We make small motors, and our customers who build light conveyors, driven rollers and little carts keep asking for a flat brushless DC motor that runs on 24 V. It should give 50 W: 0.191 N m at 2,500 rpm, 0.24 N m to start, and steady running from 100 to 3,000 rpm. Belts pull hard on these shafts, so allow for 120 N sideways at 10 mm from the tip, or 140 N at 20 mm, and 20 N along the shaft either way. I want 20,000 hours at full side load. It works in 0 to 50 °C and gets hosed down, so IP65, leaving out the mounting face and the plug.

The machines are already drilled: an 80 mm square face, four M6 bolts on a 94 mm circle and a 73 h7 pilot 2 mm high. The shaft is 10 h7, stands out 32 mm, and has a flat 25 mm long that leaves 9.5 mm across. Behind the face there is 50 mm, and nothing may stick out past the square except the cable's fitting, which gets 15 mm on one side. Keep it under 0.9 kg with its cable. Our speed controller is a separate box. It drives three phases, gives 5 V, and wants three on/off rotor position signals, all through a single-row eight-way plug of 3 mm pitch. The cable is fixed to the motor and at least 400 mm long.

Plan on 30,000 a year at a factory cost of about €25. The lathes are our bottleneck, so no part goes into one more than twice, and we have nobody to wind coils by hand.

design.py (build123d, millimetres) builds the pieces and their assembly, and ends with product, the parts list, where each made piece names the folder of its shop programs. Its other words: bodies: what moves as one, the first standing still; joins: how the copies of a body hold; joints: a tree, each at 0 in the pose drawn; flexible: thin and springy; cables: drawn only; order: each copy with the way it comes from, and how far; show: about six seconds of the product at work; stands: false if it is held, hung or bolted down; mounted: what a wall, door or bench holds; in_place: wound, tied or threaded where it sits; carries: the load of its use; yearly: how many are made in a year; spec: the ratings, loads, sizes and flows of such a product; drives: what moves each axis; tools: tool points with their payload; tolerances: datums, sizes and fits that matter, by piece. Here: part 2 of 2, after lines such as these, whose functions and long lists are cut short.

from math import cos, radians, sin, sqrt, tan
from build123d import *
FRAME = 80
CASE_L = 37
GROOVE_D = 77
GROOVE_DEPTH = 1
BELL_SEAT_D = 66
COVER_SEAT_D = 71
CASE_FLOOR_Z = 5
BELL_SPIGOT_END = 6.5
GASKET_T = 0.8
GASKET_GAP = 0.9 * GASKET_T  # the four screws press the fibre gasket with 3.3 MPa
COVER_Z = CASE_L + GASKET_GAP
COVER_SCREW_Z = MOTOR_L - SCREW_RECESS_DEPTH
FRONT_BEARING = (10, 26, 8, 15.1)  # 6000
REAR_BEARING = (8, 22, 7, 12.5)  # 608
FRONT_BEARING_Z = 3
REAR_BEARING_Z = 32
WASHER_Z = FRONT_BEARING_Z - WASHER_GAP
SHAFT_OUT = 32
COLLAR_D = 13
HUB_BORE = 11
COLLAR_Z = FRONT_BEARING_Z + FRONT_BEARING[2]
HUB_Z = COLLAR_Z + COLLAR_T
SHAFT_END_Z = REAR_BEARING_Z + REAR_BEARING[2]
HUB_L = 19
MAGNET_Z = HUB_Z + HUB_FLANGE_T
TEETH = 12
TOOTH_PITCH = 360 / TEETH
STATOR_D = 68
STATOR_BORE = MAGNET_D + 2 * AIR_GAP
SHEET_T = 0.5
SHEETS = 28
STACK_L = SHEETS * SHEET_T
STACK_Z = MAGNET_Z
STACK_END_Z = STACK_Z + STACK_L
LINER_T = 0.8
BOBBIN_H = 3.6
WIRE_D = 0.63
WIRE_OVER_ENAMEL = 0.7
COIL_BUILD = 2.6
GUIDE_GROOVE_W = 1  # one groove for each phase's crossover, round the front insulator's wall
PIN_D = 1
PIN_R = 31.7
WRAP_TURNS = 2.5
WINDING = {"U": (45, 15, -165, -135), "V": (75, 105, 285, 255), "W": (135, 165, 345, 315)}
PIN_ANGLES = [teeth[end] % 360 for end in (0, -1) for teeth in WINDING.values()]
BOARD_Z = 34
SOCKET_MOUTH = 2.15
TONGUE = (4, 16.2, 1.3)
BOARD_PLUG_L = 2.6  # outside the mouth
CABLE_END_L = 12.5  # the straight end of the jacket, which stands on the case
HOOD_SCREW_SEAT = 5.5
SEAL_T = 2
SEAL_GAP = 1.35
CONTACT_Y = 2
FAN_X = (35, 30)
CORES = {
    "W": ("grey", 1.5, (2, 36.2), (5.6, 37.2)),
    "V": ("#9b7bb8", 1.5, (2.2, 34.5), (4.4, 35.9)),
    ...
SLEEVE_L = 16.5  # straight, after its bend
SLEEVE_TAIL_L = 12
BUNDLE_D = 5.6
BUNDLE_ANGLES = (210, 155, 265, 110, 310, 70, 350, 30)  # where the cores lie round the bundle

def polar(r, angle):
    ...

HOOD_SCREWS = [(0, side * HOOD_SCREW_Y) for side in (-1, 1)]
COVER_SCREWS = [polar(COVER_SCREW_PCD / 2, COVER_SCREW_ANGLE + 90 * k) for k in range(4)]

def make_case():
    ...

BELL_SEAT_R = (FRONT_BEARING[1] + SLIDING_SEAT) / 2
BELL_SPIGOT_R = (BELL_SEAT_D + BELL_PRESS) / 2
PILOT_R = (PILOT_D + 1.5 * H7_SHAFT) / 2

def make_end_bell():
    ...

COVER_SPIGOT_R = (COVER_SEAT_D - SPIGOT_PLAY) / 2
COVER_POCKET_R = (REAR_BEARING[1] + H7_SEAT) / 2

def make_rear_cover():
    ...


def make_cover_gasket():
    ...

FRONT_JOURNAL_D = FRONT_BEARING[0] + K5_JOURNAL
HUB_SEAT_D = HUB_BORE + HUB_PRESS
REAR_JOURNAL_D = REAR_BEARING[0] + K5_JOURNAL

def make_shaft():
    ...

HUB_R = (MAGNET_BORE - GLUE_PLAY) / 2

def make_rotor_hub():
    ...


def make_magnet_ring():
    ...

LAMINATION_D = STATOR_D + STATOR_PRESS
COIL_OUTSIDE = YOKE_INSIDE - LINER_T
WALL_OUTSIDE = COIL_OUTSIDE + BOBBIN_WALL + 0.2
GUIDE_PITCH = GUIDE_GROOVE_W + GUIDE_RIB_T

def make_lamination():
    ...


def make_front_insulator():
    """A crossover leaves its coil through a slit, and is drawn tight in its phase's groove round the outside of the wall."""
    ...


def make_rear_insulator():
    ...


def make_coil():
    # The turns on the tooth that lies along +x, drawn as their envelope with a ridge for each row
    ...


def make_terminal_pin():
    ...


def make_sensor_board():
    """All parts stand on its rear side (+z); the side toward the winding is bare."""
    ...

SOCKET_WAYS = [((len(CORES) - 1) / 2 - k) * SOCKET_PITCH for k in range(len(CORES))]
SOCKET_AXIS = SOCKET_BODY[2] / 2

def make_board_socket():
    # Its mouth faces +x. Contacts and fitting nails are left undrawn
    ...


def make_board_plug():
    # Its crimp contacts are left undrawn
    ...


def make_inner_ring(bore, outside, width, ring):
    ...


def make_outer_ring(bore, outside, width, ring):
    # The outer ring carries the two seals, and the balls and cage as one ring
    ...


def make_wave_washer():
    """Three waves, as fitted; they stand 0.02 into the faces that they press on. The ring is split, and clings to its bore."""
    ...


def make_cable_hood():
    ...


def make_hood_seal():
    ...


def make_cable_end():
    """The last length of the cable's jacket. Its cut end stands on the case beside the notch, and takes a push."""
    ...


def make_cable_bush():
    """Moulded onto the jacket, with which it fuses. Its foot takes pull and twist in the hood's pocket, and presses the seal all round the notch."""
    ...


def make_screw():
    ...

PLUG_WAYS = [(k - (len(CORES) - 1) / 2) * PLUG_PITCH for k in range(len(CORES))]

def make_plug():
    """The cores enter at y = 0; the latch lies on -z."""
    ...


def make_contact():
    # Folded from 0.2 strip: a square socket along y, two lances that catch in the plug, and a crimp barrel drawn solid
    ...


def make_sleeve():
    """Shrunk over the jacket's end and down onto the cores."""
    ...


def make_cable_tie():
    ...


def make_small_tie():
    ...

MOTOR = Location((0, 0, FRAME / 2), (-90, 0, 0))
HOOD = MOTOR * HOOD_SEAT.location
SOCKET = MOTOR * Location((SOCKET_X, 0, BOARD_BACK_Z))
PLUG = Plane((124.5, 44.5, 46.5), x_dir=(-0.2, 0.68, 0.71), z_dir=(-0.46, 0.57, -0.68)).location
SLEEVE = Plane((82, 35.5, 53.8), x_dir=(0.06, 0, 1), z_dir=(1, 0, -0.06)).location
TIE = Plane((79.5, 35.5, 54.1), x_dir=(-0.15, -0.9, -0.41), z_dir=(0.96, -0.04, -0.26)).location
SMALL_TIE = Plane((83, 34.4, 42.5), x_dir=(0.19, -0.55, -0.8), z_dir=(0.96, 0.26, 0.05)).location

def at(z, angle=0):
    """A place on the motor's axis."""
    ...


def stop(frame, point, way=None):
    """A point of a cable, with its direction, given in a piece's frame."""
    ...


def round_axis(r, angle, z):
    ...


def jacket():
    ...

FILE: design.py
def core_to_board(name):
    """Out of the jacket, through the case's notch and the board's bay, and side by side into the board's plug."""
    colour, d, *fan = CORES[name]
    k = list(CORES).index(name)
    lane = polar((BUNDLE_D - d) / 2, 360 / len(CORES) * -(k + 0.5))
    through = [stop(HOOD, (*lane, CABLE_END_L), (0, 0, -1)), stop(HOOD, (*lane, 0), (0, 0, -1)), *[stop(MOTOR, (x, y, z)) for x, (y, z) in zip(FAN_X, fan)],
               *[stop(SOCKET, (SOCKET_MOUTH + x, SOCKET_WAYS[k], SOCKET_AXIS), (-1, 0, 0)) for x in (BOARD_PLUG_L, 0.5)]]
    return {"d": d, "finish": f"{colour} plastic", "through": through}


def core_to_plug(name):
    colour, d, *_ = CORES[name]
    k = list(CORES).index(name)
    lane = polar((BUNDLE_D - d) / 2, BUNDLE_ANGLES[k])
    through = [stop(SLEEVE, (*lane, SLEEVE_L), (0, 0, 1)), stop(SLEEVE, (*lane, SLEEVE_L + SLEEVE_TAIL_L), (0, 0, 1)),
               stop(PLUG, (PLUG_WAYS[k], 0, 0), (0, 1, 0)), stop(PLUG, (PLUG_WAYS[k], CONTACT_Y, 0), (0, 1, 0))]
    return {"d": d, "finish": f"{colour} plastic", "through": through}


def lead(tooth):
    """From the coil over the rear insulator's wall, and wrapped round its pin."""
    pin, r = at(STACK_END_Z + BOBBIN_H + WIRE_OVER_ENAMEL / 2, tooth) * Location((PIN_R, 0, 0)), (PIN_D + WIRE_OVER_ENAMEL) / 2
    wrap = [stop(pin, (*polar(r, a - 90), a / 360 * WIRE_OVER_ENAMEL), (*polar(1, a), 0.1)) for a in range(0, int(360 * WRAP_TURNS) + 1, 90)]
    return [stop(pin, (COIL_OUTSIDE - PIN_R - 3, -r, -WIRE_D)), stop(pin, (COIL_OUTSIDE - PIN_R, -r, 0), (1, 0, 0)), *wrap]


def jumper(start, end):
    """Across the slot that two coils of a phase share."""
    side, top = (end - start) / 4, STACK_END_Z + LINER_T + COIL_BUILD
    return [round_axis(COIL_OUTSIDE - 3, angle, z) for angle, z in ((start + side, top - WIRE_D), ((start + end) / 2, top - WIRE_D / 2), (end - side, top - WIRE_D))]


def crossover(start, end, groove):
    """Out through a slit of the front insulator, half round in a groove, and in through the slit opposite."""
    way, z = (end - start) / 180, STACK_Z - LINER_T - GUIDE_GROOVE_W / 2 - groove * GUIDE_PITCH
    first, last, half = start - way * TOOTH_PITCH / 2, end - way * TOOTH_PITCH / 2, TOOTH_PITCH / 2
    on_wall = [round_axis((WALL_OUTSIDE + WIRE_OVER_ENAMEL / 2 + 0.05) / cos(radians(a % TOOTH_PITCH - half)), first + way * a, z) for a in range(5, 180, 10)]
    ends = [[round_axis(COIL_OUTSIDE - 3, slit + side * 4, STACK_Z - LINER_T), round_axis(COIL_OUTSIDE - 0.5, slit, z), round_axis(WALL_OUTSIDE + 0.8, slit, z)]
            for slit, side in ((first, way), (last, way))]
    return [*ends[0], *on_wall, *ends[1][::-1]]


def phase_wires(phase):
    """One wire runs from the phase's first pin through four coils to its last; these are its lengths outside the coils."""
    a, b, c, d = WINDING[phase]
    runs = [lead(a), jumper(a, b), crossover(b, c, list(WINDING).index(phase)), jumper(c, d), lead(d)]
    return [{"d": WIRE_D, "finish": "copper", "through": run} for run in runs]


if __name__ == "__main__":
    lamination, coil, pin, screw, contact = make_lamination(), make_coil(), make_terminal_pin(), make_screw(), make_contact()
    flipped = Rotation(180, 0, 0)
    assembly = Compound(children=[
        MOTOR * make_case(),  # Case-1
        MOTOR * make_end_bell(),  # End bell-1
        MOTOR * make_rear_cover(),  # Rear cover-1
        at(CASE_L - (GASKET_T - GASKET_GAP) / 2) * make_cover_gasket(),  # Cover gasket-1
        *[MOTOR * Location((x, y, COVER_SCREW_Z)) * screw for x, y in COVER_SCREWS],  # Cover screw, thread lock
        *[at(STACK_Z + k * SHEET_T) * lamination for k in range(SHEETS)],  # Stator lamination
        at(STACK_Z) * flipped * make_front_insulator(),  # Front insulator-1
        at(STACK_END_Z) * make_rear_insulator(),  # Rear insulator-1
        *[at(STACK_Z + STACK_L / 2, (k + 0.5) * TOOTH_PITCH) * coil for k in range(TEETH)],  # Stator coil
        *[at(STACK_END_Z + LINER_T, angle) * Location((PIN_R, 0, 0)) * pin for angle in PIN_ANGLES],  # Terminal pin
        at(BOARD_Z) * make_sensor_board(),  # Hall sensor board-1
        SOCKET * make_board_socket(),  # Board socket-1
        SOCKET * make_board_plug(),  # Board plug-1
        MOTOR * make_shaft(),  # Shaft-1
        at(HUB_Z) * make_rotor_hub(),  # Rotor hub-1
        at(MAGNET_Z) * make_magnet_ring(),  # Rotor magnet-1
        at(FRONT_BEARING_Z) * make_inner_ring(*FRONT_BEARING),  # Front bearing inner ring-1
        at(FRONT_BEARING_Z) * make_outer_ring(*FRONT_BEARING),  # Front bearing outer ring-1
        at(REAR_BEARING_Z) * make_inner_ring(*REAR_BEARING),  # Rear bearing inner ring-1
        at(REAR_BEARING_Z) * make_outer_ring(*REAR_BEARING),  # Rear bearing outer ring-1
        at(WASHER_Z) * make_wave_washer(),  # Wave washer-1
        HOOD * Location((0, 0, (SEAL_GAP - SEAL_T) / 2)) * make_hood_seal(),  # Hood seal-1
        HOOD * make_cable_end(),  # Cable end-1
        HOOD * Location((0, 0, SEAL_GAP)) * make_cable_bush(),  # Cable bush-1
        HOOD * make_cable_hood(),  # Cable hood-1
        *[HOOD * Location((x, y, HOOD_SCREW_SEAT)) * screw for x, y in HOOD_SCREWS],  # Hood screw, thread lock
        PLUG * make_plug(),  # Plug housing-1
        *[PLUG * Location((x, CONTACT_Y, 0)) * contact for x in PLUG_WAYS],  # Crimp contact
        SLEEVE * make_sleeve(),  # Cable sleeve-1
        TIE * make_cable_tie(),  # Cable tie-1
        SMALL_TIE * make_small_tie(),  # Small cable tie-1
    ])


def copies(name, count):
    return [f"{name}-{k + 1}" for k in range(count)]


LAMINATIONS, COILS, PINS = copies("Stator lamination", SHEETS), copies("Stator coil", TEETH), copies("Terminal pin", len(PIN_ANGLES))
CONTACTS = copies("Crimp contact", len(CORES))
FRONT, REAR, SIDE = [0, -1, 0], [0, 1, 0], stop(HOOD, (0, 0, 0), (0, 0, 1))[2]
PAINT = "#33383f paint"  # the flange's face and the pilot's rim are turned after painting and stay bright
LOAD_POINT = [0, 10 - SHAFT_OUT, FRAME / 2]

product = {
    "name": "Brushless DC motor, 80 mm frame, 24 V 50 W",
    "yearly": 30000,
    "pieces": {
        "Case": {"folder": "case", "material": "aluminium A380", "finish": PAINT},
        "End bell": {"folder": "end_bell", "material": "aluminium A380", "finish": PAINT},
        "Rear cover": {"folder": "rear_cover", "material": "aluminium A380", "finish": PAINT},
        "Cover gasket": {"folder": "cover_gasket", "material": "card", "finish": "#b3a582 rubber"},  # oil- and waterproof NBR-bonded fibre jointing
        "Stator lamination": {"folder": "lamination", "material": "electrical steel M400-50A", "finish": "steel"},
        "Front insulator": {"folder": "front_insulator", "material": "PA6 V0", "finish": "white plastic"},
        "Rear insulator": {"folder": "rear_insulator", "material": "PA6 V0", "finish": "white plastic"},
        "Hall sensor board": {"folder": "sensor_board", "material": "FR4", "finish": "green plastic"},
        "Shaft": {"folder": "shaft", "material": "steel C45", "finish": "steel"},
        "Rotor hub": {"folder": "rotor_hub", "material": "sintered steel", "finish": "steel"},  # Fe-Cu-C, MPIF FC-0208-60, yield 450 MPa
        "Cable hood": {"folder": "cable_hood", "material": "PBT-GF30 V0", "finish": "#202022 plastic"},
        "Hood seal": {"folder": "hood_seal", "material": "foam", "finish": "black rubber"},  # closed-cell EPDM
        "Cable bush": {"folder": "cable_bush", "material": "TPU", "finish": "black rubber"},
        # The rest of this cable is drawn under "cables"
        "Cable end": {"bought": "cable UL 2464, 3 x AWG 20 + 5 x AWG 26, jacket 8.5 mm", "material": "PVC", "finish": "#262626 rubber", "grams": 0.5},
        # Only the wire is bought: the maker needle-winds each phase on the insulated core and varnishes it
        "Stator coil": {"bought": "enamelled copper winding wire 0.63 mm, class F, 30 turns", "material": "copper", "finish": "copper", "grams": 4.3},
        "Terminal pin": {"bought": "knurled solder pin 1 x 8, tinned", "material": "brass C260", "finish": "tin", "grams": 0.05},
        "Board socket": {"bought": "Pico-Lock 2.0 header 205338-0008, 8 ways, 5 A", "material": "PA6 V0", "finish": "#1e1e1e plastic", "grams": 0.4},
        "Board plug": {"bought": "Pico-Lock 2.0 plug housing 205341-0208 with crimp contacts, 8 ways, 5 A", "material": "PA6 V0", "finish": "#1e1e1e plastic", "grams": 0.4},
        "Rotor magnet": {"bought": "bonded NdFeB ring magnet 38 x 33 H8 x 18, 10 poles, 10 MGOe, Br 0.68 T", "material": "NdFeB", "finish": "dark grey paint", "grams": 30},
        # The bearings are 6000-2RS C3 and 608-2RS C3: sealed, greased for life, with the wider clearance that their k5 journals need
        "Front bearing inner ring": {"bought": "BEARING 6000"},
        "Front bearing outer ring": {"bought": "BEARING 6000"},
        "Rear bearing inner ring": {"bought": "BEARING 608"},
        "Rear bearing outer ring": {"bought": "BEARING 608"},
        "Wave washer": {"bought": "split wave spring washer for a 26 mm bore, 20.4 x 26 x 0.35, free height 1.65, preset, 50 N at 0.9", "material": "spring steel", "finish": "blackened steel", "grams": 0.55, "flexible": True},
        # The screws go in with anaerobic thread lock, which also seals the two tapped holes that pass through the case's wall.
        "Cover screw, thread lock": {"bought": "ISO7045 M3x10", "finish": "blackened steel"},
        "Hood screw, thread lock": {"bought": "ISO7045 M3x10", "finish": "blackened steel"},
        "Plug housing": {"bought": "Micro-Fit 3.0 plug housing 43645-0800, 8 ways, 5 A", "material": "PA6 V0", "finish": "#1e1e1e plastic", "grams": 1.2},
        "Crimp contact": {"bought": "Micro-Fit 3.0 crimp contact 43030, tinned", "material": "phosphor bronze", "finish": "tin", "grams": 0.06, "flexible": True},
        "Cable sleeve": {"bought": "heat-shrink sleeve 12/4 x 37", "material": "LDPE", "finish": "#2a2a2a rubber", "grams": 0.5},
        "Cable tie": {"bought": "cable tie 4.6 mm", "material": "PA6", "finish": "#151515 plastic", "grams": 0.8},
        "Small cable tie": {"bought": "cable tie 2.5 mm", "material": "PA6", "finish": "white plastic", "grams": 0.2},
    },
    "bodies": {"frame": ["Case-1"], "rotor": ["Shaft-1", "Rotor hub-1", "Rotor magnet-1", "Front bearing inner ring-1", "Rear bearing inner ring-1"]},
    "joins": [
        ["End bell-1", "Case-1", "press"],
        # The sheets are interlocked in the stamping die, and the warmed case is shrunk onto the whole stack
        *[[sheet, "Case-1", "press"] for sheet in LAMINATIONS],
        *[[a, b, "press"] for a, b in zip(LAMINATIONS, LAMINATIONS[1:])],
        # The coils are wound round both insulators and varnished; their ends are wrapped on the pins and dip-soldered
        *[[coil_copy, bobbin, "tie"] for coil_copy in COILS for bobbin in ("Front insulator-1", "Rear insulator-1")],
        *[[pin_copy, "Rear insulator-1", "press"] for pin_copy in PINS],
        *[[pin_copy, "Hall sensor board-1", "solder"] for pin_copy in PINS],
        ["Board socket-1", "Hall sensor board-1", "solder"],
        ["Board plug-1", "Board socket-1", "snap"],
        ["Cable bush-1", "Cable end-1", "overmould"],
        ["Rotor hub-1", "Shaft-1", "press"],
        ["Rotor magnet-1", "Rotor hub-1", "glue"],
        ["Front bearing inner ring-1", "Shaft-1", "press"],
        ["Rear bearing inner ring-1", "Shaft-1", "press"],
        *[[contact_copy, "Plug housing-1", "snap"] for contact_copy in CONTACTS],
        ["Cable tie-1", "Cable sleeve-1", "tie"],
    ],
    "joints": [{"name": "shaft", "type": "hinge", "on": "frame", "moves": "rotor", "at": [0, 0, FRAME / 2], "axis": FRONT}],
    "drives": [{"joint": "shaft", "by": [LAMINATIONS[SHEETS // 2], "Rotor magnet-1"], "rated": 0.191, "peak": 0.24, "speed": 18000, "brake": False}],
    "tools": [{"on": "Shaft-1", "at": LOAD_POINT, "payload_kg": 12.2}],
    # Motor rail: 24 V from the external driver's three half bridges, 3.1 A at rated and 3.9 A at peak torque: blue U, purple V, grey W
    #   (AWG 20, 5 A contacts), through the board's socket and tracks to three terminal pins, four coils in series each, three more pins
    #   and the board's star track. 0.062 N m/A, 0.67 ohm between lines, 19.5 V back at 3000 rpm.
    # Sensor rail: 5 V, 20 mA from the driver: yellow plus, green return (AWG 26), through the same socket to three Hall latches;
    #   their outputs go to the driver's inputs on red HU, brown HV and orange HW.
    # There is no brake or fan; the overload trip and the stop circuit are the driver's.
    "cables": [jacket(), *map(core_to_board, CORES), *map(core_to_plug, CORES), *[wire for phase in WINDING for wire in phase_wires(phase)]],
    "order": [
        {"put": ["Case-1"]},
        {"group": "stator", "steps": [
            {"put": LAMINATIONS[:1]},
            *[{"put": [sheet], "from": REAR, "travel": 5} for sheet in LAMINATIONS[1:]],
            {"put": ["Front insulator-1"], "from": FRONT, "travel": 15},
            {"put": ["Rear insulator-1"], "from": REAR, "travel": 15},
            {"put": PINS, "from": REAR, "travel": 10},
            {"put": COILS, "in_place": "wound"},
        ]},
        {"put": ["@stator"], "from": REAR, "travel": 40},
        {"group": "bell", "steps": [{"put": ["End bell-1"]}, {"put": ["Wave washer-1"], "from": REAR, "travel": 12}]},
        {"put": ["@bell"], "from": FRONT, "travel": 15},
        {"group": "rotor", "steps": [
            {"put": ["Shaft-1"]},
            {"put": ["Rotor hub-1"], "from": REAR, "travel": 30},
            {"put": ["Rotor magnet-1"], "from": REAR, "travel": 30},
            {"put": ["Front bearing inner ring-1", "Front bearing outer ring-1"], "from": FRONT, "travel": 50},
            {"put": ["Rear bearing inner ring-1", "Rear bearing outer ring-1"], "from": REAR, "travel": 12},
        ]},
        # The rotor is balanced and magnetised. Its shaft passes the end bell into a guide bush on the pilot before the magnet
        # reaches the core, and stays there until the cover is on.
        {"put": ["@rotor"], "from": REAR, "travel": 80},
        # The pins are soldered from the open rear.
        {"group": "board", "steps": [{"put": ["Hall sensor board-1"]}, {"put": ["Board socket-1"], "from": REAR, "travel": 5}]},
        {"put": ["@board"], "from": REAR, "travel": 10},
        # The harness comes with hood and seal slid back along it. It is plugged in, and its cores are laid in the open notch
        {"put": ["Board plug-1"], "path": [[TONGUE[0] + 0.5, 0, 0], [0, 10, 0]]},
        {"put": ["Cover gasket-1"], "from": REAR, "travel": 10},
        {"put": ["Rear cover-1"], "from": REAR, "travel": 15},
        {"put": copies("Cover screw, thread lock", len(COVER_SCREWS)), "from": REAR, "travel": 15},
        {"put": ["Hood seal-1"], "from": SIDE, "travel": 10},
        {"group": "cable", "steps": [{"put": ["Cable end-1"]}, {"put": ["Cable bush-1"], "from": SIDE, "travel": 15}]},
        {"put": ["@cable"], "from": SIDE, "travel": 15},
        {"put": ["Cable hood-1"], "from": SIDE, "travel": 15},
        {"put": copies("Hood screw, thread lock", len(HOOD_SCREWS)), "from": SIDE, "travel": 20},
        {"put": ["Cable sleeve-1"], "in_place": "threaded"},
        {"put": ["Plug housing-1"], "from": stop(PLUG, (0, 0, 0), (0, 1, 0))[2], "travel": 15},
        {"put": CONTACTS, "from": stop(PLUG, (0, 0, 0), (0, -1, 0))[2], "travel": 14},
        {"put": ["Small cable tie-1"], "in_place": "tied"},
        {"put": ["Cable tie-1"], "in_place": "tied"},
    ],
    "show": [{"move": {"shaft": 360}, "seconds": 1.5}, {"move": {"shaft": 1800}, "seconds": 2.5, "steady": True}, {"move": {"shaft": 720}, "seconds": 2}],
    "carries": [{"on": ["Shaft-1"], "newtons": 120}],
    # The seats and spigots keep the rotor within 0.16 of the axis of the core's bore, in an air gap of 0.4. The faces with a "place" set the wave spring's room.
    "tolerances": {
        "Case": {"general": "ISO 2768-mK", "datums": [[PILOT_R - 1, 0, GROOVE_DEPTH], [BELL_SEAT_D / 2, 0, CASE_FLOOR_Z - 1]], "features": [
            {"at": [BELL_SEAT_D / 2, 0, CASE_FLOOR_Z - 1], "size": "JS7"},
            {"at": [-STATOR_D / 2, 0, STACK_Z + STACK_L / 2], "size": "JS6", "position": 0.03},
            {"at": [-COVER_SEAT_D / 2, 0, CASE_L - 2], "size": "JS7", "position": 0.03},
            {"at": [-GROOVE_D / 2, 0, CASE_L], "place": 0.05}]},
        "Stator lamination": {"general": "ISO 2768-mK", "features": [
            {"at": [-LAMINATION_D / 2, 0, SHEET_T / 2], "size": [-0.045, 0.045]},
            {"at": [*polar(STATOR_BORE / 2, TOOTH_PITCH / 2), SHEET_T / 2], "size": "JS10", "position": 0.08}]},
        "Rotor hub": {"general": "ISO 2768-mK", "datums": [[HUB_R - 1, 0, 0], [HUB_BORE / 2, 0, HUB_L / 2]], "features": [
            {"at": [HUB_BORE / 2, 0, HUB_L / 2], "size": "JS5"},
            {"at": [HUB_R, 0, HUB_L / 2], "size": "js7", "position": 0.02}]},
        # The output end, which runs on into the front journal, is ground to 10 h7
        "Shaft": {"general": "ISO 2768-mK", "datums": [[COLLAR_D / 2 - 0.5, 0, COLLAR_Z], [FRONT_JOURNAL_D / 2, 0, FRONT_BEARING_Z + 2]], "features": [
            {"at": [HUB_SEAT_D / 2, 0, HUB_Z + HUB_L / 2], "size": "js5"},
            {"at": [FRONT_JOURNAL_D / 2, 0, FRONT_BEARING_Z + 2], "size": "js5", "ra": 0.4},
            {"at": [REAR_JOURNAL_D / 2, 0, SHAFT_END_Z - 2], "size": "js5", "ra": 0.4},
            {"at": [HUB_BORE / 2 - 1, 0, REAR_BEARING_Z], "place": 0.04}]},
        "End bell": {"general": "ISO 2768-mK", "datums": [[PILOT_R - 1, 0, GROOVE_DEPTH], [BELL_SPIGOT_R, 0, BELL_SPIGOT_END - 3]], "features": [
            {"at": [PILOT_R, 0, 0], "size": "js7"},
            {"at": [BELL_SPIGOT_R, 0, BELL_SPIGOT_END - 3], "size": "js7"},
            {"at": [BELL_SEAT_R, 0, FRONT_BEARING_Z + 2], "size": "JS7", "position": 0.02, "ra": 0.8},
            {"at": [BELL_SEAT_R - 2, 0, WASHER_Z], "place": 0.03}]},
        "Rear cover": {"general": "ISO 2768-mK", "datums": [[*polar(GROOVE_D / 2, 60), COVER_Z], [*polar(COVER_SPIGOT_R, 45), CASE_L - 1]], "features": [
            {"at": [*polar(COVER_SPIGOT_R, 45), CASE_L - 1], "size": "js7"},
            {"at": [COVER_POCKET_R, 0, SHAFT_END_Z - 2], "size": "JS7", "position": 0.03, "ra": 0.8},
            {"at": [COVER_POCKET_R - 1, 0, SHAFT_END_Z], "place": 0.03}]},
    },
    "stands": False,
    "mounted": ["Case-1"],
    "spec": {"grams": 800, "volts": 24, "watts": 50, "ip": 65, "rpm": 3000, "celsius": [0, 50], "ambient": 50, "mates": [["Case-1", "PCD 94"]],
             "loads": [{"on": "Shaft-1", "newtons": 120, "way": [0, 0, -1], "at": LOAD_POINT},
                       {"on": "Shaft-1", "newtons": 140, "way": [0, 0, -1], "at": [0, 20 - SHAFT_OUT, FRAME / 2]},
                       {"on": "Shaft-1", "newtons": 20, "way": REAR, "at": [0, -SHAFT_OUT, FRAME / 2]},
                       {"joint": "shaft", "newton_metres": 0.24}]},
}
